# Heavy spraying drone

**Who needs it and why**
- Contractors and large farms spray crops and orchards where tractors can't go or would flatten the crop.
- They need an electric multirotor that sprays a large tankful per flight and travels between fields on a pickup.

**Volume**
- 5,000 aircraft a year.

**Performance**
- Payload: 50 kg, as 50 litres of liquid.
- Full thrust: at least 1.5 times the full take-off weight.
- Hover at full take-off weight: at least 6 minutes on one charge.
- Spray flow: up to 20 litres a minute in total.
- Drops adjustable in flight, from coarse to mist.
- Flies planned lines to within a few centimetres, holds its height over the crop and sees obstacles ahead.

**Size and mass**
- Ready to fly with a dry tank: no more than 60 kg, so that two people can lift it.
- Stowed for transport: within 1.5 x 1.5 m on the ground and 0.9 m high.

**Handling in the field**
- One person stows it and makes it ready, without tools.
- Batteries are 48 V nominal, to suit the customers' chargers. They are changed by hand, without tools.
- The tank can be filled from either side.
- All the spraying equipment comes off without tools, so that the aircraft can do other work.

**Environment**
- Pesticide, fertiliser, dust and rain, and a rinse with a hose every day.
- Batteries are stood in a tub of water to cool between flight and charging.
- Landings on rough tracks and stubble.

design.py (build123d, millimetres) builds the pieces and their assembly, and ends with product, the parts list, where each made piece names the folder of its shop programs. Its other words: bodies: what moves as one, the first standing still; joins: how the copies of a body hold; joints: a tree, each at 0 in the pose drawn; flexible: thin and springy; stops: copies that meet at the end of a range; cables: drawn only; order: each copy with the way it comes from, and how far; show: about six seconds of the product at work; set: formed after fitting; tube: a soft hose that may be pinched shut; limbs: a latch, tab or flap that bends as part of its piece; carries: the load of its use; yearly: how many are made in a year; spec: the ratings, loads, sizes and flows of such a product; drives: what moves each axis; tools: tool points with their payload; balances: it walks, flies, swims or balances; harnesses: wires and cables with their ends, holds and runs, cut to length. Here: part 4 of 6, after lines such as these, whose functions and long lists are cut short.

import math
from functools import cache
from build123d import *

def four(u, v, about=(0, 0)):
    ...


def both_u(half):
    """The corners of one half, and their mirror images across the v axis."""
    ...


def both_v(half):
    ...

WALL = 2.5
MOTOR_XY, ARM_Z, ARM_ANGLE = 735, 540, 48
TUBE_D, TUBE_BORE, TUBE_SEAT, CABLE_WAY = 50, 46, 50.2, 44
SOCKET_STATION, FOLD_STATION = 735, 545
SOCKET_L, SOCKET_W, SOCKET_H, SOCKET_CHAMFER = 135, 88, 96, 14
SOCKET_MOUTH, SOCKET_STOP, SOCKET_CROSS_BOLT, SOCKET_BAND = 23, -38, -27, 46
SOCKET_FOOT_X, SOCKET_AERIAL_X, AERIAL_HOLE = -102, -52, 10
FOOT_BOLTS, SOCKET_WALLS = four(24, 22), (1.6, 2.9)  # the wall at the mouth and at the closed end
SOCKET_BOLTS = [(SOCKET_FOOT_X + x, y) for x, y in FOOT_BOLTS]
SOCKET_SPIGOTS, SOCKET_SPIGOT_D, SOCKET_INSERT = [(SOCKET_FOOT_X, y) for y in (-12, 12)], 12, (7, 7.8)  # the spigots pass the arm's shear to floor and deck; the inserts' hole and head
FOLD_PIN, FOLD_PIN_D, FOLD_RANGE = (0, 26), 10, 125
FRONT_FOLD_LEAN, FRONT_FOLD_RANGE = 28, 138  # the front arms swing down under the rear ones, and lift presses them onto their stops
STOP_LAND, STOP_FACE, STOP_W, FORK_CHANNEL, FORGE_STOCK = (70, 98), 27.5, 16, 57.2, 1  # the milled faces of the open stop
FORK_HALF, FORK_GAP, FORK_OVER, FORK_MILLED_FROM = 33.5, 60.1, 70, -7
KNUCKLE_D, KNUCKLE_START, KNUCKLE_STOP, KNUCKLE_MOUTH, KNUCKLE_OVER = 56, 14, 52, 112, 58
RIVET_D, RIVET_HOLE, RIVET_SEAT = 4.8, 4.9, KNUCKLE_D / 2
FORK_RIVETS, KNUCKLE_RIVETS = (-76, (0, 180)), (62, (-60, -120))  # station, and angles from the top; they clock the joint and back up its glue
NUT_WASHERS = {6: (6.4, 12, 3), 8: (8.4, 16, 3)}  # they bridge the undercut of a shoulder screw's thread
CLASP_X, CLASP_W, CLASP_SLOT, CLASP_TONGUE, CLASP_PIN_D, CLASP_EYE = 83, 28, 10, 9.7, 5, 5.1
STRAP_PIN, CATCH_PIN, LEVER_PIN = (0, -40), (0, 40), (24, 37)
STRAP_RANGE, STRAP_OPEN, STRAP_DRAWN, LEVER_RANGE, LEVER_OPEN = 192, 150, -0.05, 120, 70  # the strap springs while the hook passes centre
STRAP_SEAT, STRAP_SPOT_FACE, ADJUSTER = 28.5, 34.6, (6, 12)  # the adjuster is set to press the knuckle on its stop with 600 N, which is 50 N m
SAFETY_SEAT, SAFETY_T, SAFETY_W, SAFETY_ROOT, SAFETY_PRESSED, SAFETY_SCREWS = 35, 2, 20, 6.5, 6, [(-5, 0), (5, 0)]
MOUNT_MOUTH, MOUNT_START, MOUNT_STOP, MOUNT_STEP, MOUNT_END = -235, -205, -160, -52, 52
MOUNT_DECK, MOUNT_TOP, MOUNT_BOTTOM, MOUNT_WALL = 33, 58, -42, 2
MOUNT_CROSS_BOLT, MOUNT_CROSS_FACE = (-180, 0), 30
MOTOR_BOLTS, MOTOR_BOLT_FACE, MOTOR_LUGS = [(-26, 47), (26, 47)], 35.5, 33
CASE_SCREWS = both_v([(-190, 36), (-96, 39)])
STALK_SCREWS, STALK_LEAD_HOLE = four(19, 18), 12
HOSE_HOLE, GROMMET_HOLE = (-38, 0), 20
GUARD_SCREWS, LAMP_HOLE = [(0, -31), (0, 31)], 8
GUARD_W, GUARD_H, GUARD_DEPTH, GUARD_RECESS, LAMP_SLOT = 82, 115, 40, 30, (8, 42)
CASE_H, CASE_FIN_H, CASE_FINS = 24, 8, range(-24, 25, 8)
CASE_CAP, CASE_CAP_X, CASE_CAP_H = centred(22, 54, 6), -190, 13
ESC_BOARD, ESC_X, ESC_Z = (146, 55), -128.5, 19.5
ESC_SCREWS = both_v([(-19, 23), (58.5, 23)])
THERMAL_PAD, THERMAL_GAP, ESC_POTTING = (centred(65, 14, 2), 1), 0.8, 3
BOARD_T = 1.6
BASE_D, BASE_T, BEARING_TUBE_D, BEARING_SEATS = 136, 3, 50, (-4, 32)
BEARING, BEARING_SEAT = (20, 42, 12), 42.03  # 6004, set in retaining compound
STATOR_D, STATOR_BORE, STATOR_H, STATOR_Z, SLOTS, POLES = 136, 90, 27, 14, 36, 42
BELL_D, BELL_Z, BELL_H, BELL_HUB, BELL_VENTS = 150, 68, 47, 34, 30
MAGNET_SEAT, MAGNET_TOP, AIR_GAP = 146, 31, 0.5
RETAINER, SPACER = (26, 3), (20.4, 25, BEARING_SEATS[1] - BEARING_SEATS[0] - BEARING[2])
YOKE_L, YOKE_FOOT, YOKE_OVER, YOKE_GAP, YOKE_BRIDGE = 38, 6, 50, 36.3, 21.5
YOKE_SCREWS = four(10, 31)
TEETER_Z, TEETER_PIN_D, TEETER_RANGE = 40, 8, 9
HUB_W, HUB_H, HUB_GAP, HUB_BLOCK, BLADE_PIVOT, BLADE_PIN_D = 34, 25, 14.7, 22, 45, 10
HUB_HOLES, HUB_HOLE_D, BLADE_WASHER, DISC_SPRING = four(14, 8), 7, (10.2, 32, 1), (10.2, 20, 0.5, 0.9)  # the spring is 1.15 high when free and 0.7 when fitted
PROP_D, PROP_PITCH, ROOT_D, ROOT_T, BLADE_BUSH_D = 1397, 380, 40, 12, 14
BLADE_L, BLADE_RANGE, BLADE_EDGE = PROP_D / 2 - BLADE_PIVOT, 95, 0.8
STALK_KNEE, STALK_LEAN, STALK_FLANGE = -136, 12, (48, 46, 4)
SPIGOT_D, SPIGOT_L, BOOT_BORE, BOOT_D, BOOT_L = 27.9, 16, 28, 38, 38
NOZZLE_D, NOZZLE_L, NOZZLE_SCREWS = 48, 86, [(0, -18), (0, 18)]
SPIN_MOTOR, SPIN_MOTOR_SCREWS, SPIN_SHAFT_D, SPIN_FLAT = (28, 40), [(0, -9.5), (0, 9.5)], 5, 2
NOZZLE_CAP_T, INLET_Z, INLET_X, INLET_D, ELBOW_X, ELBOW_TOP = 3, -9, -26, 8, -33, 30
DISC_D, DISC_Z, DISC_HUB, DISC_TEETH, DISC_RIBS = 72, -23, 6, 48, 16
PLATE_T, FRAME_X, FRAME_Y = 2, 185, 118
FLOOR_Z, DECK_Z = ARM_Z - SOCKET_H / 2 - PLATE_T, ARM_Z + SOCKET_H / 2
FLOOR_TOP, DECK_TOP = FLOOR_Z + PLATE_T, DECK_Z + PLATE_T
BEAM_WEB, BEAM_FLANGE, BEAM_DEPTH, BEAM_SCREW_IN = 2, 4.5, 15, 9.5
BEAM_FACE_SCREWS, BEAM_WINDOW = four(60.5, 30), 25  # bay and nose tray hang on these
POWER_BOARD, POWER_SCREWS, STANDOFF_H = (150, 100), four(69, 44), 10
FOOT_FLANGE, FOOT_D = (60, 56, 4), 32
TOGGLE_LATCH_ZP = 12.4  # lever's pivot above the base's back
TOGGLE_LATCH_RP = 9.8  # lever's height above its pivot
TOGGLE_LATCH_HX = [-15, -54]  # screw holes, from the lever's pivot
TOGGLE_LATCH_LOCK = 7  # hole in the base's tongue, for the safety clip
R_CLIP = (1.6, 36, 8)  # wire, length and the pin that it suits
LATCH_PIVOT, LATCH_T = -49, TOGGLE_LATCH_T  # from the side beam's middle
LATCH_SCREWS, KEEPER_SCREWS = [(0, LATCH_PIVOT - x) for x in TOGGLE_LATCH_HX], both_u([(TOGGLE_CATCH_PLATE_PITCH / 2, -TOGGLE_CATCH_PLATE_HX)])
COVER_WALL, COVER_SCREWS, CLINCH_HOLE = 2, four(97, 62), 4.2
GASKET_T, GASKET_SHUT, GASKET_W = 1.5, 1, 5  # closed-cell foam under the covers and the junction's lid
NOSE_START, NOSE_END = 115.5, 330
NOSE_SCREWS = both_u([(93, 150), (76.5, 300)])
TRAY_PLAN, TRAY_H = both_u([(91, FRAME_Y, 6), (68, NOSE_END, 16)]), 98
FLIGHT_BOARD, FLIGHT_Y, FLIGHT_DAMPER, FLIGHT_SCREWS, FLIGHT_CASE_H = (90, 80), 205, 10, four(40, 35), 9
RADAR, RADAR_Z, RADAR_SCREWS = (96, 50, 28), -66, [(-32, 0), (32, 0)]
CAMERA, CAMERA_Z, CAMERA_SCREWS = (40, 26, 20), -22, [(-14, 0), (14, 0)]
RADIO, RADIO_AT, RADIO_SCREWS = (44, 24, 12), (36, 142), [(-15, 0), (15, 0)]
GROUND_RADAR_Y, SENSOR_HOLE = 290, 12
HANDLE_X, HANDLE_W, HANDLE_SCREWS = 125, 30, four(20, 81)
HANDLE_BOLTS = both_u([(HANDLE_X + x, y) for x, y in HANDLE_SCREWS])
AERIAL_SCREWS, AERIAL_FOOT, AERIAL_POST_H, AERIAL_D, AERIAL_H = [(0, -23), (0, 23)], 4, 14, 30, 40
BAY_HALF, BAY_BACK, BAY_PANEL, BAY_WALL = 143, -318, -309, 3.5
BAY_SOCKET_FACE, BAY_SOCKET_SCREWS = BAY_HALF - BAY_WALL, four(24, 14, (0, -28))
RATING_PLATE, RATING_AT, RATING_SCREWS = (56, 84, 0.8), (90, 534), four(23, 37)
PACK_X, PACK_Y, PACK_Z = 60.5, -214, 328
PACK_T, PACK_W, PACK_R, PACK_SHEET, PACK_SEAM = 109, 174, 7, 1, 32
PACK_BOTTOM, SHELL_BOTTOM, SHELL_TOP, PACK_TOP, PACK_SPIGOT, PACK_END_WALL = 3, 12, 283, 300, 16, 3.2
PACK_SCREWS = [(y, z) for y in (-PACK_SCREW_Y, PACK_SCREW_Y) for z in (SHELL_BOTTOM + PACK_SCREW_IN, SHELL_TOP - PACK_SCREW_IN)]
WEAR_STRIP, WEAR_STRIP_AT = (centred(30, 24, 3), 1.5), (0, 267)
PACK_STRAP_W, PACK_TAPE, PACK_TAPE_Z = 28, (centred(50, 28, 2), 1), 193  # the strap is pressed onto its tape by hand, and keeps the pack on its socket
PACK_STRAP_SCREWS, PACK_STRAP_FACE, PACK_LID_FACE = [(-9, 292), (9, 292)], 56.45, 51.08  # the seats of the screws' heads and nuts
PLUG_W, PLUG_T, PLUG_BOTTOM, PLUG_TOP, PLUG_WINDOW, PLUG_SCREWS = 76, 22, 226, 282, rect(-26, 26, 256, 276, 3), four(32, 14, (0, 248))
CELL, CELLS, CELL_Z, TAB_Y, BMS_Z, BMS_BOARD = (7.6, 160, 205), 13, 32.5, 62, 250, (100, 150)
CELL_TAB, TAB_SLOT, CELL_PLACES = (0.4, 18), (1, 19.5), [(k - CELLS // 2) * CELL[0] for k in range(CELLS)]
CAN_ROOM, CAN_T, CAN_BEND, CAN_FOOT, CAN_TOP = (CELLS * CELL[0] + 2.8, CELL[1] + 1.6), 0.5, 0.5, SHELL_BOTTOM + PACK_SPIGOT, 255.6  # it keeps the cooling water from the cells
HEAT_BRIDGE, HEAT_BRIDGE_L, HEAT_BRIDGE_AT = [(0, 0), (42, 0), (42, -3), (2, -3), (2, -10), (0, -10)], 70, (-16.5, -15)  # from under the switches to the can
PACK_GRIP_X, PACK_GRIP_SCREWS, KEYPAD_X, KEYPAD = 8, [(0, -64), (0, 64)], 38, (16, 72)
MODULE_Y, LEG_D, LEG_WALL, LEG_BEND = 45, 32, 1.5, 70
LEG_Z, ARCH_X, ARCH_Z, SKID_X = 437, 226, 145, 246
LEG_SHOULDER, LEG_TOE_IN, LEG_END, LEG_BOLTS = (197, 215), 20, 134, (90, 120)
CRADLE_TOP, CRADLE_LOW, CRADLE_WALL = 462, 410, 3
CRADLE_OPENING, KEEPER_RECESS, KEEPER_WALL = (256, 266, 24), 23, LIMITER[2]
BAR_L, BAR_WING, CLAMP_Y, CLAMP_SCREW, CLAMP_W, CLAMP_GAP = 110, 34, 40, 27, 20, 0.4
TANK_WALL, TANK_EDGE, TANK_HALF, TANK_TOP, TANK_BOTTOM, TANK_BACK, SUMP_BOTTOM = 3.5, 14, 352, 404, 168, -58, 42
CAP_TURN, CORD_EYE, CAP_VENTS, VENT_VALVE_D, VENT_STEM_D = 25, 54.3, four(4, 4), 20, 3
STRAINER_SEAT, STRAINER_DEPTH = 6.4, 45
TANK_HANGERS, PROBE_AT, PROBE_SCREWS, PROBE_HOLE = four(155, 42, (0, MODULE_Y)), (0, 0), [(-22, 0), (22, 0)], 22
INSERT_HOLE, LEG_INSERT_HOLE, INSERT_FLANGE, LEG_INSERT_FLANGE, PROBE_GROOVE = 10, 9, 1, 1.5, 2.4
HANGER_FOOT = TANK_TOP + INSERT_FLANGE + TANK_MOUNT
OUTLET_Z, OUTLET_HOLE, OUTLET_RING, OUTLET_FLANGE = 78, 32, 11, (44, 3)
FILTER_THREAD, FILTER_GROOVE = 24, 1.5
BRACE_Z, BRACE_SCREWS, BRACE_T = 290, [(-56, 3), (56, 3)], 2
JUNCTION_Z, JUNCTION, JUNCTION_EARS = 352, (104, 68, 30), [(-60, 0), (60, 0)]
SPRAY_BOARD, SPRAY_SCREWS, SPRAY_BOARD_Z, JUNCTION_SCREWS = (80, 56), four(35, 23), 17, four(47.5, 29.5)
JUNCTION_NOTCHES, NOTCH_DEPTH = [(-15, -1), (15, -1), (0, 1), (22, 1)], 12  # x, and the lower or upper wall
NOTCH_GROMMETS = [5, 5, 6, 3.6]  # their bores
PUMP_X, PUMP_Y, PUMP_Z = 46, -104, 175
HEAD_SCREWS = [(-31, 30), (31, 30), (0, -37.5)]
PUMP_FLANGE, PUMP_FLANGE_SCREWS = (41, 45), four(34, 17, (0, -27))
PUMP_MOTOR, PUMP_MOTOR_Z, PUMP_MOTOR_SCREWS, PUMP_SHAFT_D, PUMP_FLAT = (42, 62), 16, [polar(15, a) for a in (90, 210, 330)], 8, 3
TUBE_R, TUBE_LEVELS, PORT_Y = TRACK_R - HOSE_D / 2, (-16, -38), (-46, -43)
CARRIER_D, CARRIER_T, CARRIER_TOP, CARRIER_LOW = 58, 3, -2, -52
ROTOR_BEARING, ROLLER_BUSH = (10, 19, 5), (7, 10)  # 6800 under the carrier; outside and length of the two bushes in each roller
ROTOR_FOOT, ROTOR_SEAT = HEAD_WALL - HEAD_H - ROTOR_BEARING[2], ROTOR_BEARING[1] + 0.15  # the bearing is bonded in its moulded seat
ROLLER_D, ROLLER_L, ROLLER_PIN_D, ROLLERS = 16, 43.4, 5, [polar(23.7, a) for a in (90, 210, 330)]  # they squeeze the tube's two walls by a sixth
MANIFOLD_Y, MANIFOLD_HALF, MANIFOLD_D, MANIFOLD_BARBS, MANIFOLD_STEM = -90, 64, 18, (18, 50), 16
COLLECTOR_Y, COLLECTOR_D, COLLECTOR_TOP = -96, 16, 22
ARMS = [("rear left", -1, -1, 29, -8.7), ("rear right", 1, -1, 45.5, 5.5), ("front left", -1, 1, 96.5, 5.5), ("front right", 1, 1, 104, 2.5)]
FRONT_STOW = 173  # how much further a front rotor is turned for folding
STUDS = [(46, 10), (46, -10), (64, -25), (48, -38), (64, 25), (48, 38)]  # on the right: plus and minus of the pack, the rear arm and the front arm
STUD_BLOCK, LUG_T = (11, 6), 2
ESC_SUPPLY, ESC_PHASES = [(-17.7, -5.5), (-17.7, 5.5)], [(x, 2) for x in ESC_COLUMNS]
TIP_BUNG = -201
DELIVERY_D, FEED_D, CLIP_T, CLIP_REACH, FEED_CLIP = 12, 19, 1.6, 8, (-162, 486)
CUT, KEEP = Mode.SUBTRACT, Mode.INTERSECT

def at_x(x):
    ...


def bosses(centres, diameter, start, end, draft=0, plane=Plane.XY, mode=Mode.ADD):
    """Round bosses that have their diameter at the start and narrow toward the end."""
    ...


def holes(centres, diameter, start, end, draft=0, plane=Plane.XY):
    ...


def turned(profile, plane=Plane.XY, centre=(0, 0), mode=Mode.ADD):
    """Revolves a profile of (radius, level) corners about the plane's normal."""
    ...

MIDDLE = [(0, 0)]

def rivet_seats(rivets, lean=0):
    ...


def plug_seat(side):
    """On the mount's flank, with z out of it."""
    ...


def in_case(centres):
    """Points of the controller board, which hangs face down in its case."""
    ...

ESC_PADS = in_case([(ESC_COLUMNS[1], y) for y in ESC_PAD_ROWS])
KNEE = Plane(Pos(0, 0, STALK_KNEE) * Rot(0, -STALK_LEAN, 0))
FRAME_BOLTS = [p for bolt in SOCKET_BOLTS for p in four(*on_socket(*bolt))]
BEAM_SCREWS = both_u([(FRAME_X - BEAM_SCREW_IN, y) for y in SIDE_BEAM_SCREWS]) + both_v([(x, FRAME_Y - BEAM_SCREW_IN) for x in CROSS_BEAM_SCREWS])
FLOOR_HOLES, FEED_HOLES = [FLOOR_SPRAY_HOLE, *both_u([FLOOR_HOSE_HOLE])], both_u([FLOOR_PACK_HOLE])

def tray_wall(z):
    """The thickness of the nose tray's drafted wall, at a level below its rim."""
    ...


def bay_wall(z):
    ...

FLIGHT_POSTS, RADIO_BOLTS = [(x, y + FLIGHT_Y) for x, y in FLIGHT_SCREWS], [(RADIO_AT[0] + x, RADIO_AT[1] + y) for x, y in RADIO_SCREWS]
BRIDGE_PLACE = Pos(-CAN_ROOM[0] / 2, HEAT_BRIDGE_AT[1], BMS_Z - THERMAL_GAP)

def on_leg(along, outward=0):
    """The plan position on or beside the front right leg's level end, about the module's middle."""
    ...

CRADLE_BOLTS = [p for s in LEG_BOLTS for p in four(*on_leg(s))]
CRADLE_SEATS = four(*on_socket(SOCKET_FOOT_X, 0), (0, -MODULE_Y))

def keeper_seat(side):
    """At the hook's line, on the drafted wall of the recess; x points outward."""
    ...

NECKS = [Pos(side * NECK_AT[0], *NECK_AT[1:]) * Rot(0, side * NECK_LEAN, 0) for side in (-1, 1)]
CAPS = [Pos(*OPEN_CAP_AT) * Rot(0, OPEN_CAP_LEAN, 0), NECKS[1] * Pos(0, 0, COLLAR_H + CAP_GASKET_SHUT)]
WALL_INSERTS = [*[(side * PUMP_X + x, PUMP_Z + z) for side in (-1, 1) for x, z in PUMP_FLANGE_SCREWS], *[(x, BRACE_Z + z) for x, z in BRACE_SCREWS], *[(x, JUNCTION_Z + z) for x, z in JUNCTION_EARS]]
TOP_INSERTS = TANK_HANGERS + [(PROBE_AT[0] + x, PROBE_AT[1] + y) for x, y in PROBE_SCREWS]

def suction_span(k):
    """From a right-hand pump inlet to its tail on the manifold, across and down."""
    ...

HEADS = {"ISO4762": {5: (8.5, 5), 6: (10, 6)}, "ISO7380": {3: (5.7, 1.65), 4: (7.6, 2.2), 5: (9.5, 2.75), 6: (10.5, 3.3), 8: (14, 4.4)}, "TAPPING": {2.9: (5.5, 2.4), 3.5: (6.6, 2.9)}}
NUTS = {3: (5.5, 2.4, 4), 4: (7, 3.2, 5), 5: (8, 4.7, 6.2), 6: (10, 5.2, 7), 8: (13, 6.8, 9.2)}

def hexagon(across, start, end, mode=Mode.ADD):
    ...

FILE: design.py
@cache
def make_screw(standard, d, length):
    across, high = HEADS[standard][d]
    tip = (0.1 * d, 0.8 * d) if standard == "TAPPING" else (d / 2 - 0.4, 0.4)
    with BuildPart() as part:
        turned([(0, -length), (tip[0], -length), (d / 2, tip[1] - length), (d / 2, 0), (across / 2, 0), (across / 2, high, 0.5 if standard == "ISO4762" else 0.8 * min(high, across / 3)), (0, high)])
        hexagon(0.6 * d, high, 0.4 * high, CUT)
    return part.part


@cache
def make_lock_nut(d):
    across, high, over = NUTS[d]
    with BuildPart() as part:
        hexagon(across, 0, high)
        bosses(MIDDLE, 0.94 * across, high, over, 15)
        holes(MIDDLE, d, 0, over)
    return part.part


@cache
def make_clinch_nut():
    with BuildPart() as part:
        turned([(1.5, -0.9), (CLINCH_HOLE / 2, -0.9), (CLINCH_HOLE / 2, 0), (3.15, 0), (3.15, 1.5), (1.5, 1.5)])
    return part.part


@cache
def make_o_ring(bore, cord):
    with BuildPart() as part:
        Torus((bore + cord) / 2, cord / 2)
    return part.part


@cache
def make_hexagon(d, across, high):
    with BuildPart() as part:
        hexagon(across, 0, high)
        holes(MIDDLE, d, 0, high)
    return part.part


@cache
def make_shoulder_screw(d, length):
    """ISO 7379; the shoulder is ground 0.04 under size."""
    across, high, thread = {8: (13, 5.5, 11), 10: (16, 7, 13)}[d]
    r = d / 2 - 0.02
    with BuildPart() as part:
        turned([(0, -length - thread), (d / 2 - 1, -length - thread, 0.5), (d / 2 - 1, -length), (r, -length), (r, 0), (across / 2, 0), (across / 2, high, 0.8), (0, high)])
        hexagon(d / 2, high, high / 2, CUT)
    return part.part


@cache
def make_dowel(d, length):
    with BuildPart() as part:
        bosses(MIDDLE, d, 0, length)
        chamfer(part.edges().filter_by(GeomType.CIRCLE), 0.4)
    return part.part


@cache
def make_set_screw(d, length):
    with BuildPart() as part:
        turned([(0, -length), (0.4 * d, -length), (d / 2, 0.1 * d - length), (d / 2, 0), (0, 0)])
        hexagon(d / 2, 0, -4, CUT)
    return part.part


@cache
def make_flanged_bush(pin, outside, length, flange):
    r = pin / 2 + 0.02
    with BuildPart() as part:
        turned([(r, 1), (flange / 2, 1), (flange / 2, 0), (outside / 2, 0), (outside / 2, -length), (r, -length)])
    return part.part


@cache
def make_disc_spring(bore, outside, thick, high):
    with BuildPart() as part:
        turned([(outside / 2, 0), (outside / 2, thick), (bore / 2, high), (bore / 2, high - thick)])
    return part.part


@cache
def make_blind_rivet():
    """As set, with its bulge inside the tube."""
    r, grip = RIVET_D / 2, RIVET_SEAT - TUBE_BORE / 2 + 0.2
    with BuildPart() as part:
        turned([(1.4, 1.4), (3, 1.3, 3), (4.75, 0.3), (4.75, 0), (r, 0), (r, -grip), (3.1, -grip), (3.1, -grip - 2, 0.6), (r, -grip - 3), (1.4, -grip - 3)])
    return part.part


@cache
def make_socket_insert():
    hole, head = (d / 2 for d in SOCKET_INSERT)
    with BuildPart() as part:
        turned([(2.5, 0), (head, 0), (hole, hole - head), (hole, -11), (2.5, -11)])
    return part.part


@cache
def make_buffer_mount(size, d):
    """A rubber cylinder with a stud below and a tapped hole above."""
    with BuildPart() as part:
        bosses(MIDDLE, size, 0, size)
        bosses(MIDDLE, d, 0, -2 * d - 2)
        holes(MIDDLE, d, size, size - d - 2)
    return part.part


@cache
def make_r_clip():
    d, length, pin = R_CLIP
    grip, loop, bend, y = (pin + d) / 2, 2.4 * d, 2 * d, 3.2 * d
    x = math.sqrt((grip + bend) ** 2 - y**2)
    back = -x - math.sqrt((bend + loop) ** 2 - (y - loop) ** 2)
    f, g, tip = loop / (loop + bend), grip / (grip + bend), length + back - loop - d / 2
    with BuildPart() as part:
        with BuildLine() as wire:
            leg = Line((tip, 0), (back, 0))
            for end in ((back - f * (x + back), loop + f * (y - loop)), (-g * x, g * y), (g * x, g * y), (x + 0.77 * bend, y - 0.64 * bend)):
                leg = TangentArc(leg @ 1, end, tangent=leg % 1)
        with BuildSketch(at_x(tip)):
            Circle(d / 2)
        sweep(path=wire.line)
    return part.part


# ---------------------------------------------------------------- where each copy stands, and the order of assembly

PLACES, BODIES, JOINS, ORDER, JOINTS, STOPS, LIMBS, DRIVES = {}, {"airframe": []}, [], [], [], [], [], []
NAMED = {}  # the copies that the wiring goes to
HERE = Location()
UP, DOWN, OUT, IN, LEFT, RIGHT = (0, 0, 1), (0, 0, -1), (1, 0, 0), (-1, 0, 0), (0, 1, 0), (0, -1, 0)
FLIP, TO_X, FROM_X, TO_Y, FROM_Y = Rot(180, 0, 0), Rot(0, 90, 0), Rot(0, -90, 0), Rot(-90, 0, 0), Rot(90, 0, 0)  # where z then points


def point(frame, *xyz):
    return [round(v, 3) for v in (frame * Pos(*xyz)).position]


def heading(frame, way):
    return [round(v, 6) for v in (frame * Pos(*way)).position - frame.position]


def copy_of(piece, place, body):
    PLACES.setdefault(piece, []).append(place)
    name = f"{piece}-{len(PLACES[piece])}"
    BODIES.setdefault(body, []).append(name)
    return name


def place_of(name):
    piece, _, number = name.rpartition("-")
    return PLACES[piece][int(number) - 1]


def join(how, first, *others):
    JOINS.extend([other, first, how] for other in others)


class Bench:
    """Puts copies in place step by step, in a frame of its own."""

    def __init__(self, frame=HERE, body="airframe", steps=None):
        self.frame, self.body, self.steps = frame, body, [] if steps is None else steps

    def step(self, names, way=UP, travel=40):
        self.steps.append({"put": names, **({"from": heading(self.frame, way), "travel": travel} if self.steps else {})})
        return names

    def copy(self, piece, place=HERE, body=None):
        return copy_of(piece, self.frame * place, body or self.body)

    def several(self, piece, places, way=UP, travel=40, body=None):
        return self.step([self.copy(piece, place, body) for place in places], way, travel)

    def one(self, piece, place=HERE, way=UP, travel=40, body=None):
        return self.several(piece, [place], way, travel, body)[0]

    def drive(self, piece, spots, turn=HERE, travel=25, body=None):
        """Screws, nuts and pins, which come in along their own axis."""
        return self.several(piece, [Pos(*spot) * turn for spot in spots], heading(turn, UP), travel, body)

    def shoulder_nut(self, d, spot, turn):
        self.drive(f"Thick washer M{d}", [spot], turn)
        self.drive(f"Lock nut M{d}", [point(Pos(*spot) * turn, 0, 0, NUT_WASHERS[d][2])], turn)

    def pour(self, piece):
        name = self.copy(piece)
        self.steps.append({"put": [name], "in_place": "poured"})
        return name

    def group(self, name, bench, way=UP, travel=60):
        self.steps.append({"group": name, "steps": bench.steps})
        self.step(["@" + name], way, travel)


def level(centres, z):
    return [(x, y, z) for x, y in centres]


def upright(centres, y):
    return [(x, y, z) for x, z in centres]


def hinge(name, on, moves, frame, at, axis, **more):
    JOINTS.append({"name": name, "type": "hinge", "on": on, "moves": moves, "at": point(frame, *at), "axis": heading(frame, axis), **more})


def flank(side):
    return "right" if side > 0 else "left"


def hand_of(side, end):
    """1 where the propeller turns and the arm folds anticlockwise, seen from above; else -1."""
    return -side * end


def arm_heading(side, end):
    return end * (ARM_ANGLE if side > 0 else 180 - ARM_ANGLE)


def arm_frame(side, end):
    """At the motor's axis, with x pointing outward along the arm."""
    return Pos(side * MOTOR_XY, end * MOTOR_XY, ARM_Z) * Rot(0, 0, arm_heading(side, end))


def pump_frame(side):
    return Pos(side * PUMP_X, PUMP_Y, PUMP_Z)


def pack_frame(side):
    return Pos(side * PACK_X, PACK_Y, PACK_Z) * Rot(0, 0, 90 - 90 * side)


def clipped_hose(bench, piece, place, ends):
    """A hose with a clip on each end, made up aside."""
    aside = Bench(bench.frame)
    hose = aside.one(piece, place)
    for spot, way, ear in ends:
        clip = aside.one("Hose clip", Pos(*spot) * Pos(0, 3 - 7 * way, 0) * FROM_Y * Rot(0, 0, ear), (0, way, 0), 12)
        join("crimp", hose, clip)
    return hose, aside


def fit_pump(side):
    name, frame = f"{flank(side)} pump", pump_frame(side)
    line, drive, rotor, head = Bench(frame, steps=ORDER), Bench(frame), Bench(frame, name), Bench(frame)
    drive.one("Pump bracket")
    motor, shaft = drive.step([drive.copy("Pump motor", Pos(0, 0, PUMP_MOTOR_Z)), drive.copy("Pump motor shaft", Pos(0, 0, PUMP_MOTOR_Z), name)])
    drive.drive("Screw M3x8", level(PUMP_MOTOR_SCREWS, PUMP_MOTOR_Z - 3), FLIP)
    line.group(f"{name} drive", drive, RIGHT, 120)
    line.drive("Screw M4x12", upright(PUMP_FLANGE_SCREWS, PUMP_FLANGE[0]), FROM_Y)

    plate = rotor.one("Carrier plate")
    rotor.body = "airframe"
    ports = rotor.one("Port plate", way=RIGHT)
    for z in TUBE_LEVELS:
        tube, aside = clipped_hose(rotor, "Pump tube", Pos(0, 0, z), [((k * TUBE_R, PORT_Y[1], z), -1, 90 + 90 * k) for k in (-1, 1)])
        rotor.group(f"{name} tube {-z}", aside, LEFT, 90)
        join("press", ports, tube)
    rotor.body = name
    pins = rotor.drive("Roller pin", level(ROLLERS, CARRIER_LOW), travel=55)
    for centre in ROLLERS:
        aside = Bench(frame * Pos(*centre, CARRIER_LOW + CARRIER_T), name)
        roller = aside.one("Pump roller")
        join("press", roller, aside.one("Roller bush", Pos(0, 0, 0.5), DOWN), aside.one("Roller bush", Pos(0, 0, ROLLER_L - ROLLER_BUSH[1] - 0.5)))
        rotor.group(roller.lower(), aside, UP, 55)
    carrier = rotor.one("Roller carrier")
    join("press", plate, *pins)
    join("press", carrier, *pins)
    housing = head.one("Pump head")
    outer, inner = head.step([head.copy("Pump bearing outer ring", Pos(0, 0, ROTOR_FOOT)), head.copy("Pump bearing inner ring", Pos(0, 0, ROTOR_FOOT), name)], UP, 70)
    join("glue", housing, outer)
    join("press", plate, inner)
    head.group(f"{name} cassette", rotor, UP, 70)
    line.group(f"{name} head", head, DOWN, 18)
    ORDER[-1] = {"put": ORDER[-1]["put"], "path": [[0, 0, -23], [0, -110, 0]]}
    line.drive("Tapping screw 3.5x13", level(HEAD_SCREWS, 3))

    outlet, links = side * TUBE_R, []
    for z in TUBE_LEVELS:
        start = COLLECTOR_Y + COLLECTOR_D / 2 + 2
        link, aside = clipped_hose(line, "Link hose", Pos(outlet, PORT_Y[0], z) * FROM_Y, [((outlet, PORT_Y[0], z), 1, 90), ((outlet, start, z), -1, 90)])
        line.group(f"{name} link {-z}", aside, RIGHT, 30)
        links.append(link)
    collector = line.one("Collector", Pos(outlet, COLLECTOR_Y, 0), RIGHT)
    join("press", ports, *links)
    coupling = line.one("Hose coupling", Pos(outlet, COLLECTOR_Y, COLLECTOR_TOP))
    join("press", collector, *links)
    join("weld", collector, coupling)
    hinge(name, "airframe", name, frame, (0, 0, 0), (0, 0, -side))
    DRIVES.append({"joint": name, "by": [motor, shaft], "rated": 1.2, "peak": 2.4, "speed": 3360})
    NAMED[name] = {"motor": motor, "coupling": coupling, "ports": ports}


def fit_suction_side(outlet):
    line, aside = Bench(steps=ORDER), Bench(Pos(0, MANIFOLD_Y, OUTLET_Z))
    manifold = aside.one("Manifold")
    for side, turn in ((1, TO_X), (-1, FROM_X)):
        join("weld", manifold, *aside.drive("Manifold plug", [(side * MANIFOLD_HALF, 0, 0)], turn))
    line.group("manifold", aside, RIGHT, 90)
    join("clamp", manifold, outlet)
    for side in (-1, 1):
        for k, piece in enumerate(("Short suction hose", "Long suction hose")):
            across, down = suction_span(k)
            top, foot = (side * (PUMP_X - TUBE_R), PUMP_Y + PORT_Y[0], PUMP_Z + TUBE_LEVELS[1 - k]), (side * MANIFOLD_BARBS[k], MANIFOLD_Y - MANIFOLD_D / 2 - 2, OUTLET_Z)
            hose, aside = clipped_hose(line, piece, Pos(*top) * Rot(0, side * math.degrees(math.atan(across / down)), 0), [(top, 1, 90), (foot, 1, 90)])
            line.group(f"{flank(side)} {piece.lower()}", aside, RIGHT, 70)
            join("press", hose, manifold, NAMED[f"{flank(side)} pump"]["ports"])


def build_spray_module():
    line, wall = Bench(steps=ORDER), TANK_BACK - INSERT_FLANGE
    tank = line.one("Tank")
    join("weld", tank, *line.drive("Tank insert", upright(WALL_INSERTS, TANK_BACK), FROM_Y), *line.drive("Tank insert", level(TOP_INSERTS, TANK_TOP)))
    boss = line.one("Outlet boss", Pos(0, TANK_BACK, OUTLET_Z) * FROM_Y, RIGHT)
    collars = [Bench(neck, steps=ORDER).one("Filler collar") for neck in NECKS]
    join("weld", tank, boss, *collars)
    line.drive("Filter O-ring", [(0, TANK_BACK - OUTLET_FLANGE[1] + FILTER_GROOVE / 2, OUTLET_Z)], FROM_Y)
    outlet = line.one("Outlet filter", Pos(0, TANK_BACK, OUTLET_Z) * FROM_Y, RIGHT, 50)
    line.drive("Outlet O-ring", [(0, TANK_BACK - OUTLET_RING, OUTLET_Z)], FROM_Y)
    line.drive("Probe O-ring", [(*PROBE_AT, TANK_TOP + PROBE_GROOVE / 2)])
    probe = line.one("Level probe", Pos(*PROBE_AT, TANK_TOP), UP, 360)
    line.drive("Screw M4x12", level(TOP_INSERTS[-2:], TANK_TOP + INSERT_FLANGE + 3))
    for side in (-1, 1):
        fit_pump(side)
    fit_suction_side(outlet)
    brace = line.one("Tank brace", Pos(0, wall, BRACE_Z) * FROM_Y, UP, 140)
    line.drive("Screw M4x12", [(x, wall - BRACE_T, BRACE_Z + z) for x, z in BRACE_SCREWS], FROM_Y, 15)

    box = Bench(Pos(0, wall, JUNCTION_Z) * FROM_Y, steps=ORDER)
    case = box.one("Junction case")
    for x, y in JUNCTION_EARS:
        aside = Bench(box.frame * Pos(x, y, 3))
        NAMED[f"{flank(x)} union"] = aside.one("Hose union", Pos(math.copysign(DELIVERY_D / 2 + CLIP_REACH, x), 0, (DELIVERY_D + CLIP_T) / 2) * TO_Y)
        clip = aside.copy("Hose P-clip", Rot(0, 0, 180 * (x < 0)))
        aside.steps.append({"put": [clip], "in_place": "opened"})
        join("clamp", NAMED[f"{flank(x)} union"], clip)
        box.group(f"{flank(x)} union", aside)
    box.drive("Screw M4x12", level(JUNCTION_EARS, 3 + CLIP_T))
    board = box.one("Spray board", Pos(0, 0, SPRAY_BOARD_Z))
    box.drive("Tapping screw 2.9x9.5", level(SPRAY_SCREWS, SPRAY_BOARD_Z + BOARD_T))
    for (x, side), bore in zip(JUNCTION_NOTCHES, NOTCH_GROMMETS):
        box.one(f"Notch grommet {bore}", Pos(x, side * (JUNCTION[1] / 2 - 1), JUNCTION[2]))

    for side in (-1, 1):
        leg = Bench(Pos(0, MODULE_Y, 0) * Rot(0, 0, 90 - 90 * side))
        hoop = leg.one("Leg hoop")
        join("crimp", hoop, *leg.drive("Leg insert", level(both_v([on_leg(s) for s in LEG_BOLTS]), LEG_Z + LEG_D / 2)))
        leg.one("Support bar", Pos(ARCH_X, 0, ARCH_Z))
        join("clamp", hoop, *leg.several("Bar clamp", [Pos(ARCH_X, y, ARCH_Z) for y in (-CLAMP_Y, CLAMP_Y)], DOWN, 25))
        leg.drive("Screw M4x10", level(four(CLAMP_SCREW, CLAMP_Y, (ARCH_X, 0)), ARCH_Z - 4), FLIP)
        line.group(f"{flank(side)} leg", leg, (side, 0, 0), 300)
    aside = Bench(Pos(0, MODULE_Y, 0))
    cradle = aside.one("Cradle")
    for side in (-1, 1):
        catch = Bench(aside.frame * keeper_seat(side), steps=aside.steps)
        join("press", cradle, *catch.drive("Compression limiter", [(-KEEPER_WALL, y, z) for y, z in KEEPER_SCREWS], TO_X))
        catch.one("Latch keeper", TO_X, OUT)
        catch.drive("Screw M5x16", [(LATCH_T, y, z) for y, z in KEEPER_SCREWS], TO_X)
        catch.drive("Washer M5", [(-KEEPER_WALL, y, z) for y, z in KEEPER_SCREWS], FROM_X, 11)
        catch.drive("Lock nut M5", [(-KEEPER_WALL - 1, y, z) for y, z in KEEPER_SCREWS], FROM_X, 9.5)
    join("glue", cradle, *aside.drive("Foot pad", level(CRADLE_SEATS, CRADLE_TOP)))
    line.drive("Tank mount", level(TANK_HANGERS, TANK_TOP + INSERT_FLANGE))
    line.group("cradle", aside, UP, 90)
    line.drive("Screw M6x20", [(x, MODULE_Y + y, CRADLE_TOP) for x, y in CRADLE_BOLTS])
    line.drive("Screw M4x8", level(TANK_HANGERS, HANGER_FOOT + 3), travel=80)
    for neck, collar, place, body in zip(NECKS, collars, CAPS, ("open cap", "airframe")):
        join("rests", collar, Bench(neck, steps=ORDER).one("Filler strainer", Pos(0, 0, STRAINER_SEAT), travel=60))
        aside = Bench(place, body)
        cap = aside.one("Filler cap")
        join("glue", cap, aside.one("Cap gasket", FLIP, DOWN))
        join("snap", cap, aside.one("Vent valve", way=DOWN))
        Bench(place, steps=ORDER).group(cap.lower(), aside, DOWN, 40)
    ORDER[-1].update({"from": heading(place, UP), "turn": {"at": point(place, 0, 0, 0), "axis": heading(place, UP), "angle": CAP_TURN}})
    join("snap", collar, cap)  # a bayonet that clicks over its detents
    hinge("open cap", "airframe", "open cap", CAPS[0], (-CORD_EYE, 0, 0), LEFT, slack=True)
    NAMED.update({"probe": probe, "brace": brace, "junction": case, "spray board": board, "cradle": cradle})
    return box


def tube_of(name, end, kind):
    """The front arms' tubes are drilled for the lean of their folds."""
    return (f"{name} {kind} tube" if end > 0 else f"{kind} tube").capitalize()


def set_rivets(bench, over, rivets, tube, fitting):
    for seat in rivet_seats(rivets):
        rivet = bench.one("Blind rivet", over * seat, heading(over * seat, UP), 25)
        join("stake", tube, rivet)
        join("stake", fitting, rivet)


def bunged_tube(bench, piece, place, station, way):
    aside = Bench(bench.frame, bench.body)
    tube, bung = aside.one(piece, place), aside.one("Cable bung", at_x(station).location, way)
    join("press", tube, bung)
    bench.group(tube.lower(), aside, OUT, 70)
    return tube, bung


def build_centre_frame():
    frame, deck = Bench(), Bench()
    frame.one("Floor plate", Pos(0, 0, FLOOR_Z))
    frame.several("Hose grommet", [Pos(x, y, FLOOR_Z) for x, y in FLOOR_HOLES])
    frame.several("Feed grommet", [Pos(x, y, FLOOR_Z) for x, y in FEED_HOLES])
    frame.drive("Standoff", level(POWER_SCREWS, FLOOR_TOP))
    frame.drive("Screw M3x6", level(POWER_SCREWS, FLOOR_Z), FLIP)
    power = Bench(Pos(0, 0, FLOOR_TOP + STANDOFF_H))
    board, studs = power.one("Power board"), power.drive("Stud terminal", level(both_u(STUDS), BOARD_T))
    join("solder", board, *studs)
    NAMED["studs"] = dict(zip(both_u(STUDS), studs))
    frame.group("power board", power)
    frame.drive("Screw M3x6", level(POWER_SCREWS, FLOOR_TOP + STANDOFF_H + BOARD_T))
    frame.several("Side beam", [Pos(side * FRAME_X, 0, ARM_Z) * Rot(0, 0, 90 * side) for side in (-1, 1)])
    frame.several("Cross beam", [Pos(0, end * FRAME_Y, ARM_Z) * Rot(0, 0, 90 + 90 * end) for end in (-1, 1)])
    frame.drive("Screw M4x8", level(BEAM_SCREWS, FLOOR_Z), FLIP)
    NAMED["window"] = frame.one("Beam grommet", Pos(0, FRAME_Y, ARM_Z) * FROM_Y, LEFT)
    face_screws = [(x, ARM_Z + z) for x, z in BEAM_FACE_SCREWS]
    for piece, place, end, turn in (("Battery bay", HERE, -1, FROM_Y), ("Nose tray", Pos(0, 0, DECK_TOP), 1, TO_Y)):
        frame.one(piece, place, (0, end, 0), 60)
        frame.drive("Screw M5x12", [(x, end * (FRAME_Y + (tray_wall(z - DECK_TOP) if end > 0 else bay_wall(z))), z) for x, z in face_screws], turn)
        frame.drive("Lock nut M5", upright(face_screws, end * (FRAME_Y - BEAM_WEB)), turn * FLIP, 15)
    tray = Bench(Pos(0, 0, DECK_TOP - TRAY_H), steps=frame.steps)
    NAMED["radio"] = tray.one("Radio", Pos(*RADIO_AT, WALL), travel=110)
    tray.drive("Screw M3x8", level(RADIO_BOLTS, 0), FLIP, 60)
    tray.drive("Flight damper", level(FLIGHT_POSTS, WALL), travel=110)
    tray.drive("Lock nut M3", level(FLIGHT_POSTS, 0), FLIP, 60)
    for name, side, end, *_ in ARMS:
        stub = Bench(arm_frame(side, end) * Pos(-SOCKET_STATION, 0, 0))
        socket = stub.one("Corner socket")
        for k, turn in ((1, HERE), (-1, FLIP)):
            join("crimp", socket, *stub.drive("Socket insert", level(SOCKET_BOLTS, k * SOCKET_H / 2), turn))
        tube, bung = bunged_tube(stub, tube_of(name, end, "stub"), HERE, SOCKET_STOP, IN)
        turn = TO_Y if hand_of(side, end) < 0 else FROM_Y
        stub.drive("Bolt M5x100", [(SOCKET_CROSS_BOLT, -hand_of(side, end) * SOCKET_BAND, 0)], turn, 105)
        stub.drive("Lock nut M5", [(SOCKET_CROSS_BOLT, hand_of(side, end) * SOCKET_BAND, 0)], turn * FLIP)
        join("glue", socket, tube)  # the cross bolt backs the glue up in shear, and its nut is only nipped
        frame.group(f"{name} stub", stub, UP, 120)
        NAMED[name] = {"socket": socket, "stub": tube, "root bung": bung}
    for name, side, end, *_ in ARMS:
        foot = Bench(arm_frame(side, end) * Pos(SOCKET_FOOT_X - SOCKET_STATION, 0, FLOOR_Z - ARM_Z))
        join("press", foot.one("Platform foot"), *foot.drive("Compression limiter", level(FOOT_BOLTS, -FOOT_FLANGE[2])))
        frame.group(f"{name} foot", foot, DOWN, 40)
    frame.drive("Screw M5x16", level(FRAME_BOLTS, FLOOR_Z - FOOT_FLANGE[2]), FLIP)
    join("press", deck.one("Deck plate", Pos(0, 0, DECK_Z)), *deck.drive("Clinch nut M3", level(COVER_SCREWS, DECK_Z), FLIP))
    deck.several("Carrying handle", [Pos(side * HANDLE_X, 0, DECK_TOP) for side in (-1, 1)])
    deck.drive("Screw M4x12", level(HANDLE_BOLTS, DECK_TOP + 4))
    deck.drive("Lock nut M4", level(HANDLE_BOLTS, DECK_Z), FLIP)
    frame.group("deck", deck)
    frame.drive("Screw M4x8", level(BEAM_SCREWS, DECK_TOP))
    frame.drive("Screw M5x12", level(FRAME_BOLTS, DECK_TOP))
    Bench(steps=ORDER).group("centre frame", frame)
    for side in (-1, 1):
        beside = Bench(Rot(0, 0, 90 - 90 * side) * Pos(FRAME_X, 0, ARM_Z), steps=ORDER)
        latch = [beside.copy(f"Latch {part}", Pos(0, 0, LATCH_PIVOT) * TO_X) for part in ("base", "lever", "bail")]
        ORDER.append({"put": latch, "path": [[0, 0, -5], [side * 40, 0, 0]]})
        for y, z in LATCH_SCREWS:
            ORDER.append({"put": [beside.copy("Screw M5x12", Pos(LATCH_T, y, z) * TO_X)], "path": [[side * 13, 0, 0], [0, 6, 0], [0, 0, 70]]})
            ORDER.append({"put": [beside.copy("Lock nut M5", Pos(-BEAM_WEB, y, z) * FROM_X)], "path": [[-side * 30, 0, 0], [-side * 110, 0, 30], [0, 0, 120]]})
        eye = Pos((sum(TOGGLE_LATCH_HX) + TOGGLE_LATCH_LOCK - R_CLIP[0]) / 2, 0, TOGGLE_LATCH_ZP + TOGGLE_LATCH_RP + TOGGLE_LATCH_LOCK / 2 + 1)
        clip = beside.copy("Latch clip", Pos(0, 0, LATCH_PIVOT) * TO_X * eye * Rot(0, 0, -90))
        ORDER.append({"put": [clip], "in_place": "opened"})
        join("clamp", latch[0], clip)


def fit_fold(name, side, end):
    """The outer arm on its hinge, and the clasp that holds it spread; folded arms are strapped. On two arms fork and knuckle lie the other way up."""
    hand, square = hand_of(side, end), arm_frame(side, end) * Pos(-FOLD_STATION, 0, 0)
    over, arm, station = HERE if hand > 0 else FLIP, f"{name} arm", square * Rot(-hand * FRONT_FOLD_LEAN * (end > 0), 0, 0)
    line, outer = Bench(station, steps=ORDER), Bench(station, arm)
    fork = line.one("Fold fork", over, OUT, 70)
    join("glue", NAMED[name]["stub"], fork)
    set_rivets(line, over, FORK_RIVETS, NAMED[name]["stub"], fork)
    pin = (FOLD_PIN[0], hand * FOLD_PIN[1])
    knuckle = outer.one("Fold knuckle", over)
    for k, turn in ((1, HERE), (-1, FLIP)):
        join("press", knuckle, *outer.drive("Fold bush", [(*pin, k * KNUCKLE_OVER / 2)], turn))
    outer.frame = square
    tube, NAMED[name]["tip bung"] = bunged_tube(outer, tube_of(name, end, "arm"), over, FOLD_STATION + TIP_BUNG, OUT)
    set_rivets(Bench(station, arm, outer.steps), over, KNUCKLE_RIVETS, tube, knuckle)
    mount = outer.one("Motor mount", Pos(FOLD_STATION, 0, 0), OUT, 90)
    join("glue", tube, knuckle, mount)
    outer.drive("Bolt M5x70", [(FOLD_STATION + MOUNT_CROSS_BOLT[0], -hand * MOUNT_CROSS_FACE, 0)], over * FROM_Y, 80)
    outer.drive("Lock nut M5", [(FOLD_STATION + MOUNT_CROSS_BOLT[0], hand * MOUNT_CROSS_FACE, 0)], over * TO_Y)
    line.group(arm, outer, (0, hand, 0), 90)
    line.drive("Fold bolt", [(*pin, FORK_OVER / 2)], travel=90)
    line.shoulder_nut(8, (*pin, -FORK_OVER / 2), FLIP)

    frame = station * Pos(CLASP_X, 0, 0) * Rot(0, 0, 90 - 90 * hand)
    line, clasp = Bench(frame, steps=ORDER), Bench(frame, f"{name} strap")
    strap = clasp.one("Clasp strap")
    (adjuster,) = clasp.drive("Clasp adjuster", [(0, STOP_FACE + ADJUSTER[1], 0)], TO_Y)
    clasp.drive("Thin nut M6", [(0, STRAP_SPOT_FACE, 0)], TO_Y)
    (catch,) = line.drive("Clasp pin", [(-CLASP_W / 2, *CATCH_PIN)], TO_X, 32)
    line.group(f"{name} clasp", clasp, LEFT, 90)
    join("press", fork, catch, *line.drive("Clasp pin", [(-CLASP_W / 2, *STRAP_PIN)], TO_X, 32))
    lever = line.copy("Clasp lever", body=f"{name} lever")
    ORDER.append({"put": [lever], "path": [heading(frame, (0, -0.2, 0)), heading(frame, (0, 0, 55))]})
    join("press", strap, *line.drive("Clasp pin", [(-CLASP_W / 2, *LEVER_PIN)], TO_X, 32, clasp.body))
    safety = line.copy("Safety catch")
    ORDER.append({"put": [safety], "from": heading(frame, DOWN), "travel": 25})
    line.drive("Screw M3x8", upright(SAFETY_SCREWS, -SAFETY_SEAT - SAFETY_T), FROM_Y)

    LIMBS.append({"name": f"{name} safety", "of": safety, "box": [[-SAFETY_W, -50, SAFETY_ROOT], [SAFETY_W, -30, 40]], "at": point(frame, 0, -SAFETY_SEAT - 1.5, SAFETY_ROOT), "axis": heading(frame, IN), "range": [0, SAFETY_PRESSED]})
    unlocked = {f"{name} safety": SAFETY_PRESSED}
    released = {**unlocked, f"{name} lever": LEVER_OPEN}
    hinge(f"{name} strap", "airframe", f"{name} strap", frame, (0, *STRAP_PIN), IN, range=[STRAP_DRAWN, STRAP_RANGE], after=released, holds_by=[lever, catch])
    hinge(f"{name} lever", f"{name} strap", f"{name} lever", frame, (0, *LEVER_PIN), IN, range=[0, LEVER_RANGE], after={**unlocked, f"{name} strap": STRAP_DRAWN}, holds_by=[lever, safety])
    stowed = {joint: angle for other in ARMS if other[1] == side for joint, angle in stowed_propeller(*other).items()}
    hinge(f"{name} fold", "airframe", arm, station, (*pin, 0), (0, 0, hand), range=[0, FRONT_FOLD_RANGE if end > 0 else FOLD_RANGE], after={**stowed, **released, f"{name} strap": STRAP_OPEN}, holds_by=[adjuster, knuckle])
    STOPS.append({"joint": f"{name} fold", "at": 0, "between": [knuckle, fork]})
    NAMED[name].update({"fork": fork, "knuckle": knuckle, "mount": mount})


def stowed_propeller(name, side, end, blades, lean):
    """The hub level and across the arm, with both blades folded together: they point aft once the arm is folded."""
    across = (hand_of(side, end) * (arm_heading(side, end) + 90 - blades) + FRONT_STOW * (end > 0)) % 360
    return {f"{name} teeter": -lean, f"{name} rotor": across, f"{name} blade 1": 90, f"{name} blade 2": -90}


def fit_motor(name, side, end, blades):
    arm, rotor, frame = f"{name} arm", f"{name} rotor", arm_frame(side, end)
    spin = Rot(0, 0, blades - arm_heading(side, end))
    line, motor, bell_bench = Bench(frame, arm, ORDER), Bench(frame * Pos(0, 0, MOUNT_TOP), arm), Bench(frame * spin * Pos(0, 0, BELL_Z), rotor)
    base = motor.one("Motor base")
    stator = motor.one("Stator", Pos(0, 0, STATOR_Z), UP, 70)
    join("glue", base, stator)
    for z, way in zip(BEARING_SEATS, (DOWN, UP)):
        outer, _ = motor.step([motor.copy("Bearing outer ring", Pos(0, 0, z)), motor.copy("Bearing inner ring", Pos(0, 0, z), rotor)], way)
        join("glue", base, outer)
        if way == DOWN:
            motor.one("Bearing spacer", Pos(0, 0, z + BEARING[2]), UP, 50, rotor)
    bell = bell_bench.one("Motor bell")
    magnets = bell_bench.one("Magnet ring", Pos(0, 0, MAGNET_TOP - STATOR_H), DOWN)
    join("glue", bell, magnets)
    join("press", bell, bell_bench.one("Motor shaft", Pos(0, 0, BELL_H), UP, 70))
    motor.group(f"{name} bell", bell_bench, UP, 70)
    retainer = BEARING_SEATS[0] - RETAINER[1]
    motor.one("Shaft retainer", Pos(0, 0, retainer), DOWN, body=rotor)
    motor.drive("Screw M8x16", [(0, 0, retainer)], FLIP, body=rotor)
    line.group(f"{name} motor", motor)
    for k, turn in ((1, TO_Y), (-1, FROM_Y)):
        line.drive("Screw M6x10", upright(MOTOR_BOLTS, k * MOTOR_BOLT_FACE), turn)
    hinge(rotor, arm, rotor, frame, (0, 0, BELL_Z), (0, 0, hand_of(side, end)))
    DRIVES.append({"joint": rotor, "by": [stator, magnets], "rated": 18, "peak": 30, "speed": 12900})
    NAMED[name].update({"stator": stator, "bell": bell})

def fit_guard(name, side, end):
    frame = arm_frame(side, end)
    line, aside = Bench(frame, f"{name} arm", ORDER), Bench(frame * Pos(MOUNT_END, 0, 0), f"{name} arm")
    line.one("Hose grommet", Pos(*HOSE_HOLE, MOUNT_BOTTOM + MOUNT_WALL) * FLIP, DOWN)
    NAMED[name]["grommet"] = line.one("Lead grommet", Pos(0, 0, MOUNT_BOTTOM + MOUNT_WALL) * FLIP, DOWN)
    for k in (-1, 1):
        line.one("Side plug", plug_seat(k), (0, k, 0))
    guard = aside.one("End guard")
    NAMED[name]["lamp"] = aside.one("Arm lamp", Pos(GUARD_RECESS - WALL, 0, 0), IN)
    join("glue", guard, NAMED[name]["lamp"])
    line.group(f"{name} guard", aside, OUT)
    line.drive("Screw M4x8", [(MOUNT_END + WALL, y, z) for y, z in GUARD_SCREWS], TO_X, 50)


def fit_controller(name, side, end):
    frame = arm_frame(side, end) * Pos(0, 0, MOUNT_DECK)
    line, aside = Bench(frame, f"{name} arm", ORDER), Bench(frame, f"{name} arm")
    case = aside.one("Controller case")
    join("glue", case, *aside.drive("Thermal pad", level(ESC_PADS, ESC_Z + THERMAL_GAP), FLIP))
    circuit = Bench(frame * Pos(ESC_X, 0, ESC_Z) * FLIP, aside.body)
    board, sockets = circuit.one("Controller board"), circuit.drive("Bullet socket", level(ESC_SUPPLY + ESC_PHASES, BOARD_T))
    join("solder", board, *sockets)
    aside.group(f"{name} controller board", circuit, DOWN)
    aside.drive("Tapping screw 2.9x6.5", level(in_case(ESC_SCREWS), ESC_Z - BOARD_T), FLIP)
    join("glue", case, aside.pour("Controller potting"), aside.one("Controller cap", Pos(CASE_CAP_X, 0, CASE_H)))
    NAMED[name].update({"board": board, "bullets": sockets})
    ORDER.extend([{"group": f"{name} controller", "steps": aside.steps}, {"put": [f"@{name} controller"], "path": [[0, 0, 0.5], heading(frame, (-30, 0, 0)), [0, 0, 50]]}])
    line.drive("Screw M4x8", level(CASE_SCREWS, 3))


NOZZLE = Pos(0, 0, MOUNT_BOTTOM) * KNEE.location * Pos(0, 0, -BOOT_L - NOZZLE_L)  # the top of the atomizer's cap, in the arm's frame


def fit_atomizer(name, side, end):
    frame, arm, disc = arm_frame(side, end), f"{name} arm", f"{flank(side)} atomizer"
    line, head = Bench(frame, arm, ORDER), Bench(frame * NOZZLE, arm)
    stalk = line.one("Atomizer stalk", Pos(0, 0, MOUNT_BOTTOM), DOWN)
    line.drive("Screw M4x12", level(STALK_SCREWS, MOUNT_BOTTOM - STALK_FLANGE[2]), FLIP)
    cap = head.one("Atomizer cap")
    elbow = head.one("Hose elbow", way=IN)
    join("glue", cap, elbow)
    motor, spindle = head.step([head.copy("Atomizer motor"), head.copy("Atomizer spindle", body=disc)])
    head.drive("Screw M3x8", level(SPIN_MOTOR_SCREWS, -NOZZLE_CAP_T), FLIP)
    housing = head.one("Atomizer housing", Pos(0, 0, NOZZLE_L), UP, 60)
    head.drive("Tapping screw 2.9x9.5", level(NOZZLE_SCREWS, -NOZZLE_CAP_T), FLIP)
    head.one("Atomizer disc", Pos(0, 0, DISC_Z), DOWN, body=disc)
    head.drive("Lock nut M4", [(0, 0, DISC_Z)], FLIP, body=disc)
    boot = head.one("Atomizer boot", Pos(0, 0, NOZZLE_L))
    join("glue", boot, stalk, housing)
    Bench(frame * NOZZLE, steps=ORDER).group(disc, head, DOWN, 30)
    hinge(disc, arm, disc, frame * NOZZLE, (0, 0, 0), UP)
    DRIVES.append({"joint": disc, "by": [motor, spindle], "rated": 0.065, "peak": 0.13, "speed": 96000})
    NAMED[name].update({"atomizer": motor, "elbow": elbow, "stalk": stalk})


def fit_propeller(name, side, end, blades, lean):
    seat = Pos(side * MOTOR_XY, end * MOTOR_XY, ARM_Z + BELL_Z + BELL_H) * Rot(0, 0, blades)
    frame, body = seat * Pos(0, 0, TEETER_Z) * Rot(0, lean, 0), f"{name} hub"
    line, aside = Bench(seat, f"{name} rotor", ORDER), Bench(frame, body)
    yoke = line.one("Hub yoke")
    line.drive("Bolt M5x16", level(YOKE_SCREWS, YOKE_FOOT))
    buffer = line.one("Teeter buffer", Pos(0, 0, YOKE_BRIDGE))
    join("glue", yoke, buffer)
    hub, seated = aside.one("Propeller hub"), BLADE_WASHER[2] + (ROOT_T - HUB_GAP) / 2
    for k, turn in ((1, TO_Y), (-1, FROM_Y)):
        join("press", hub, *aside.drive("Teeter bush", [(0, k * HUB_W / 2, 0)], turn))
    for number in (1, 2):
        pivot, blade_body = frame * Rot(0, 0, 180 * (number - 1)) * Pos(BLADE_PIVOT, 0, 0), f"{name} blade {number}"
        root, fork = Bench(pivot * Pos(0, 0, seated), blade_body), Bench(pivot, body, aside.steps)
        sense = "CCW" if hand_of(side, end) > 0 else "CW"
        spar, blade = root.one(f"Spar {sense}"), root.one(f"Blade {sense}")
        join("overmould", spar, blade)
        join("press", spar, root.one("Blade bush", Pos(0, 0, -ROOT_T / 2)))
        fork.group(blade_body, root, OUT)
        washer, _ = fork.several("Blade washer", [Pos(0, 0, z) for z in (seated + ROOT_T / 2, -HUB_GAP / 2)], LEFT)
        fork.one("Blade spring", Pos(0, 0, seated + ROOT_T / 2 + BLADE_WASHER[2]), LEFT)
        fork.drive("Blade bolt", [(0, 0, HUB_H / 2)], travel=45)
        fork.shoulder_nut(8, (0, 0, -HUB_H / 2), FLIP)
        hinge(blade_body, body, blade_body, pivot, (0, 0, 0), UP, range=[-BLADE_RANGE, BLADE_RANGE], after={f"{name} teeter": -lean}, holds_by=[washer, blade])
    line.group(f"{name} propeller", aside)
    line.drive("Teeter bolt", [(0, -YOKE_OVER / 2, TEETER_Z)], FROM_Y, 70)
    line.shoulder_nut(6, (0, YOKE_OVER / 2, TEETER_Z), TO_Y)
    ends = [-TEETER_RANGE - lean, TEETER_RANGE - lean]
    hinge(f"{name} teeter", f"{name} rotor", body, seat, (0, 0, TEETER_Z), LEFT, range=ends, holds_by="load")  # it rocks freely, and the spinning blades level it
    STOPS.extend({"joint": f"{name} teeter", "at": angle, "between": [hub, buffer]} for angle in ends)


def fit_avionics():
    line = Bench(Pos(0, 0, DECK_TOP), steps=ORDER)
    for key, piece, screws, z in (("forward radar", "Radar", RADAR_SCREWS, RADAR_Z), ("camera", "Camera", CAMERA_SCREWS, CAMERA_Z)):
        NAMED[key] = line.one(piece, Pos(0, NOSE_END, z) * TO_Y, LEFT)
        line.drive("Screw M3x8", [(x, NOSE_END - tray_wall(z), z) for x, _ in screws], FROM_Y)
    NAMED["terrain radar"] = line.one("Radar", Pos(0, GROUND_RADAR_Y, -TRAY_H) * FLIP, DOWN, 20)
    line.drive("Screw M3x8", [(x, GROUND_RADAR_Y, WALL - TRAY_H) for x, _ in RADAR_SCREWS])
    computer = Bench(Pos(0, FLIGHT_Y, DECK_TOP - TRAY_H + WALL + FLIGHT_DAMPER), steps=ORDER)
    computer.one("Flight board", travel=100)
    computer.one("Flight case", Pos(0, 0, BOARD_T), travel=100)
    computer.drive("Screw M3x8", level(FLIGHT_SCREWS, BOARD_T + 2))
    for side in (-1, 1):
        frame = arm_frame(side, 1) * Pos(SOCKET_AERIAL_X - SOCKET_STATION, 0, DECK_TOP - ARM_Z)
        mast, line = Bench(frame), Bench(frame, steps=ORDER)
        mast.one("Aerial post")
        NAMED[f"{flank(side)} aerial"] = mast.one("RTK aerial", Pos(0, 0, AERIAL_POST_H))
        mast.drive("Thin nut M8", [(0, 0, AERIAL_POST_H - 3)], FLIP)
        line.group(f"{flank(side)} aerial", mast)
        line.drive("Screw M3x12", level(AERIAL_SCREWS, AERIAL_FOOT))
    for side in (-1, 1):
        bay = Bench(pack_frame(side) * Pos(0, 0, PLUG_BOTTOM), steps=ORDER)
        NAMED[f"{flank(side)} socket"] = bay.one("Pack socket", way=IN, travel=30)
        bay.drive("Screw M4x10", [(BAY_HALF - PACK_X, y, z) for y, z in BAY_SOCKET_SCREWS], TO_X, 15)
        join("glue", "Battery bay-1", *bay.drive("Strap tape", [(BAY_HALF - PACK_X, 0, PACK_TAPE_Z - PLUG_BOTTOM)], TO_X))
        wall = Bench(Plane((side * (BAY_HALF - bay_wall(FEED_CLIP[1])), *FEED_CLIP), x_dir=DOWN, z_dir=(-side, 0, 0)).location, steps=ORDER)
        NAMED[f"{flank(side)} feed clip"] = wall.one("Cable P-clip")
        wall.drive("Screw M4x12", [(0, 0, -bay_wall(FEED_CLIP[1]))], FLIP, 13)
        wall.drive("Lock nut M4", [(0, 0, CLIP_T)])
        back = Bench(Pos(side * RATING_AT[0], BAY_BACK, RATING_AT[1]) * FROM_Y, steps=ORDER)
        back.one("Rating plate")
        back.drive("Screw M3x10", level(RATING_SCREWS, RATING_PLATE[2]))
        back.drive("Lock nut M3", [(x, y, -bay_wall(RATING_AT[1] + y)) for x, y in RATING_SCREWS], FLIP)


def close_covers(junction):
    Bench(steps=ORDER).drive("Lock nut M6", level(both_u(STUDS), FLOOR_TOP + STANDOFF_H + BOARD_T + STUD_BLOCK[1] + LUG_T))
    junction.one("Junction gasket", Pos(0, 0, JUNCTION[2]))
    junction.one("Junction lid", Pos(0, 0, JUNCTION[2] + GASKET_SHUT))
    junction.drive("Tapping screw 2.9x9.5", level(JUNCTION_SCREWS, JUNCTION[2] + GASKET_SHUT + WALL))
    line = Bench(Pos(0, 0, DECK_TOP + GASKET_SHUT), steps=ORDER)
    for gasket in ("Top gasket", "Nose gasket"):
        line.one(gasket, Pos(0, 0, -GASKET_SHUT), travel=90)
    line.one("Top cover", travel=90)
    line.drive("Screw M3x8", level(COVER_SCREWS, 3))
    line.one("Nose cover", travel=90)
    line.drive("Tapping screw 2.9x9.5", level(NOSE_SCREWS, 3))


def fit_pack(side):
    name, frame = f"{flank(side)} pack", pack_frame(side)
    pack, panel, lid, block, aside, shells, can = (Bench(frame, name) for _ in range(7))
    middle = CELL_Z + CELL[2] / 2
    cushion = block.one("Cell foot pad", Pos(0, 0, CAN_FOOT + CAN_T))
    cells = [block.one("Cell", Pos(x, 0, CELL_Z), OUT) for x in CELL_PLACES]
    join("glue", cushion, *cells)
    for cell, across, along, k in ((cells[0], FROM_X, FROM_Y, -1), (cells[-1], TO_X, TO_Y, 1)):
        join("glue", cell, *block.drive("Cell side pad", [(k * CELLS * CELL[0] / 2, 0, middle)], across))
        join("glue", cells[CELLS // 2], *block.drive("Cell edge pad", [(0, k * CELL[1] / 2, middle)], along))
    bridge = aside.one("Pack heat bridge", BRIDGE_PLACE)
    filler, board = aside.one("Thermal pad", Pos(*HEAT_BRIDGE_AT, BMS_Z - THERMAL_GAP) * Rot(0, 0, 90)), aside.one("Pack board", Pos(0, 0, BMS_Z))
    join("glue", filler, bridge, board)
    block.group(f"{name} board", aside)
    join("solder", board, *cells)  # the tabs come up through the slots, and are soldered from above
    halves = [shells.one("Cell can", Rot(0, 0, angle), OUT) for angle in (180, 0)]
    join("weld", *halves)
    can.group(f"{name} can", shells)
    can.group(f"{name} block", block, UP, 250)
    join("glue", halves[0], bridge, can.pour("Pack potting"))
    base = pack.one("Pack base")
    pack.group(f"{name} cells", can)
    join("glue", base, *halves)
    shell = pack.one("Pack shell", way=IN, travel=100)
    for k, turn in ((1, TO_Y), (-1, FROM_Y)):
        join("glue", shell, *pack.drive("Pack wear strip", [(WEAR_STRIP_AT[0], k * PACK_W / 2, WEAR_STRIP_AT[1])], turn))
    panel.one("Pack panel")
    plug = panel.one("Pack plug", way=OUT)
    panel.drive("Screw M3x6", [(PACK_T / 2 - PACK_SHEET, y, z) for y, z in PLUG_SCREWS], FROM_X)
    pack.group(f"{name} panel", panel, OUT)
    top = lid.one("Pack lid")
    lid.one("Pack handle", Pos(PACK_GRIP_X, 0, PACK_TOP))
    lid.drive("Tapping screw 3.5x9.5", [(PACK_GRIP_X, y, PACK_TOP - WALL) for _, y in PACK_GRIP_SCREWS], FLIP)
    keypad = lid.one("Pack keypad", Pos(KEYPAD_X, 0, PACK_TOP))
    join("glue", top, keypad)
    lid.one("Pack strap", way=OUT)
    lid.drive("Screw M3x10", [(PACK_STRAP_FACE, y, z) for y, z in PACK_STRAP_SCREWS], TO_X)
    lid.drive("Lock nut M3", [(PACK_LID_FACE, y, z) for y, z in PACK_STRAP_SCREWS], FROM_X, 15)
    pack.group(f"{name} lid", lid)
    for k, turn in ((1, TO_X), (-1, FROM_X)):
        pack.drive("Tapping screw 2.9x9.5", [(k * PACK_T / 2, y, z) for y, z in PACK_SCREWS], turn)
    corners = [Pos(i * PACK_T / 2, j * PACK_W / 2, 0) * Rot(0, 0, angle) for i, j, angle in ((-1, -1, 0), (1, -1, 90), (1, 1, 180), (-1, 1, 270))]
    join("glue", base, *pack.several("Pack bumper", [Pos(0, 0, PACK_BOTTOM) * corner for corner in corners], DOWN))
    join("glue", top, *pack.several("Pack bumper", [Pos(0, 0, PACK_TOP) * FLIP * corner for corner in corners]))
    Bench(steps=ORDER).group(name, pack, UP, 340)
    JOINTS.append({"name": name, "type": "slide", "on": "airframe", "moves": name, "at": point(frame, 0, 0, PLUG_BOTTOM), "axis": UP, "range": [0, 270], "comes_out": True, "lifts_off": True})
    STOPS.append({"joint": name, "at": 0, "between": [plug, NAMED[f"{flank(side)} socket"]]})
    NAMED[name] = {"board": board, "plug": plug, "keypad": keypad}


junction_bench = build_spray_module()
build_centre_frame()
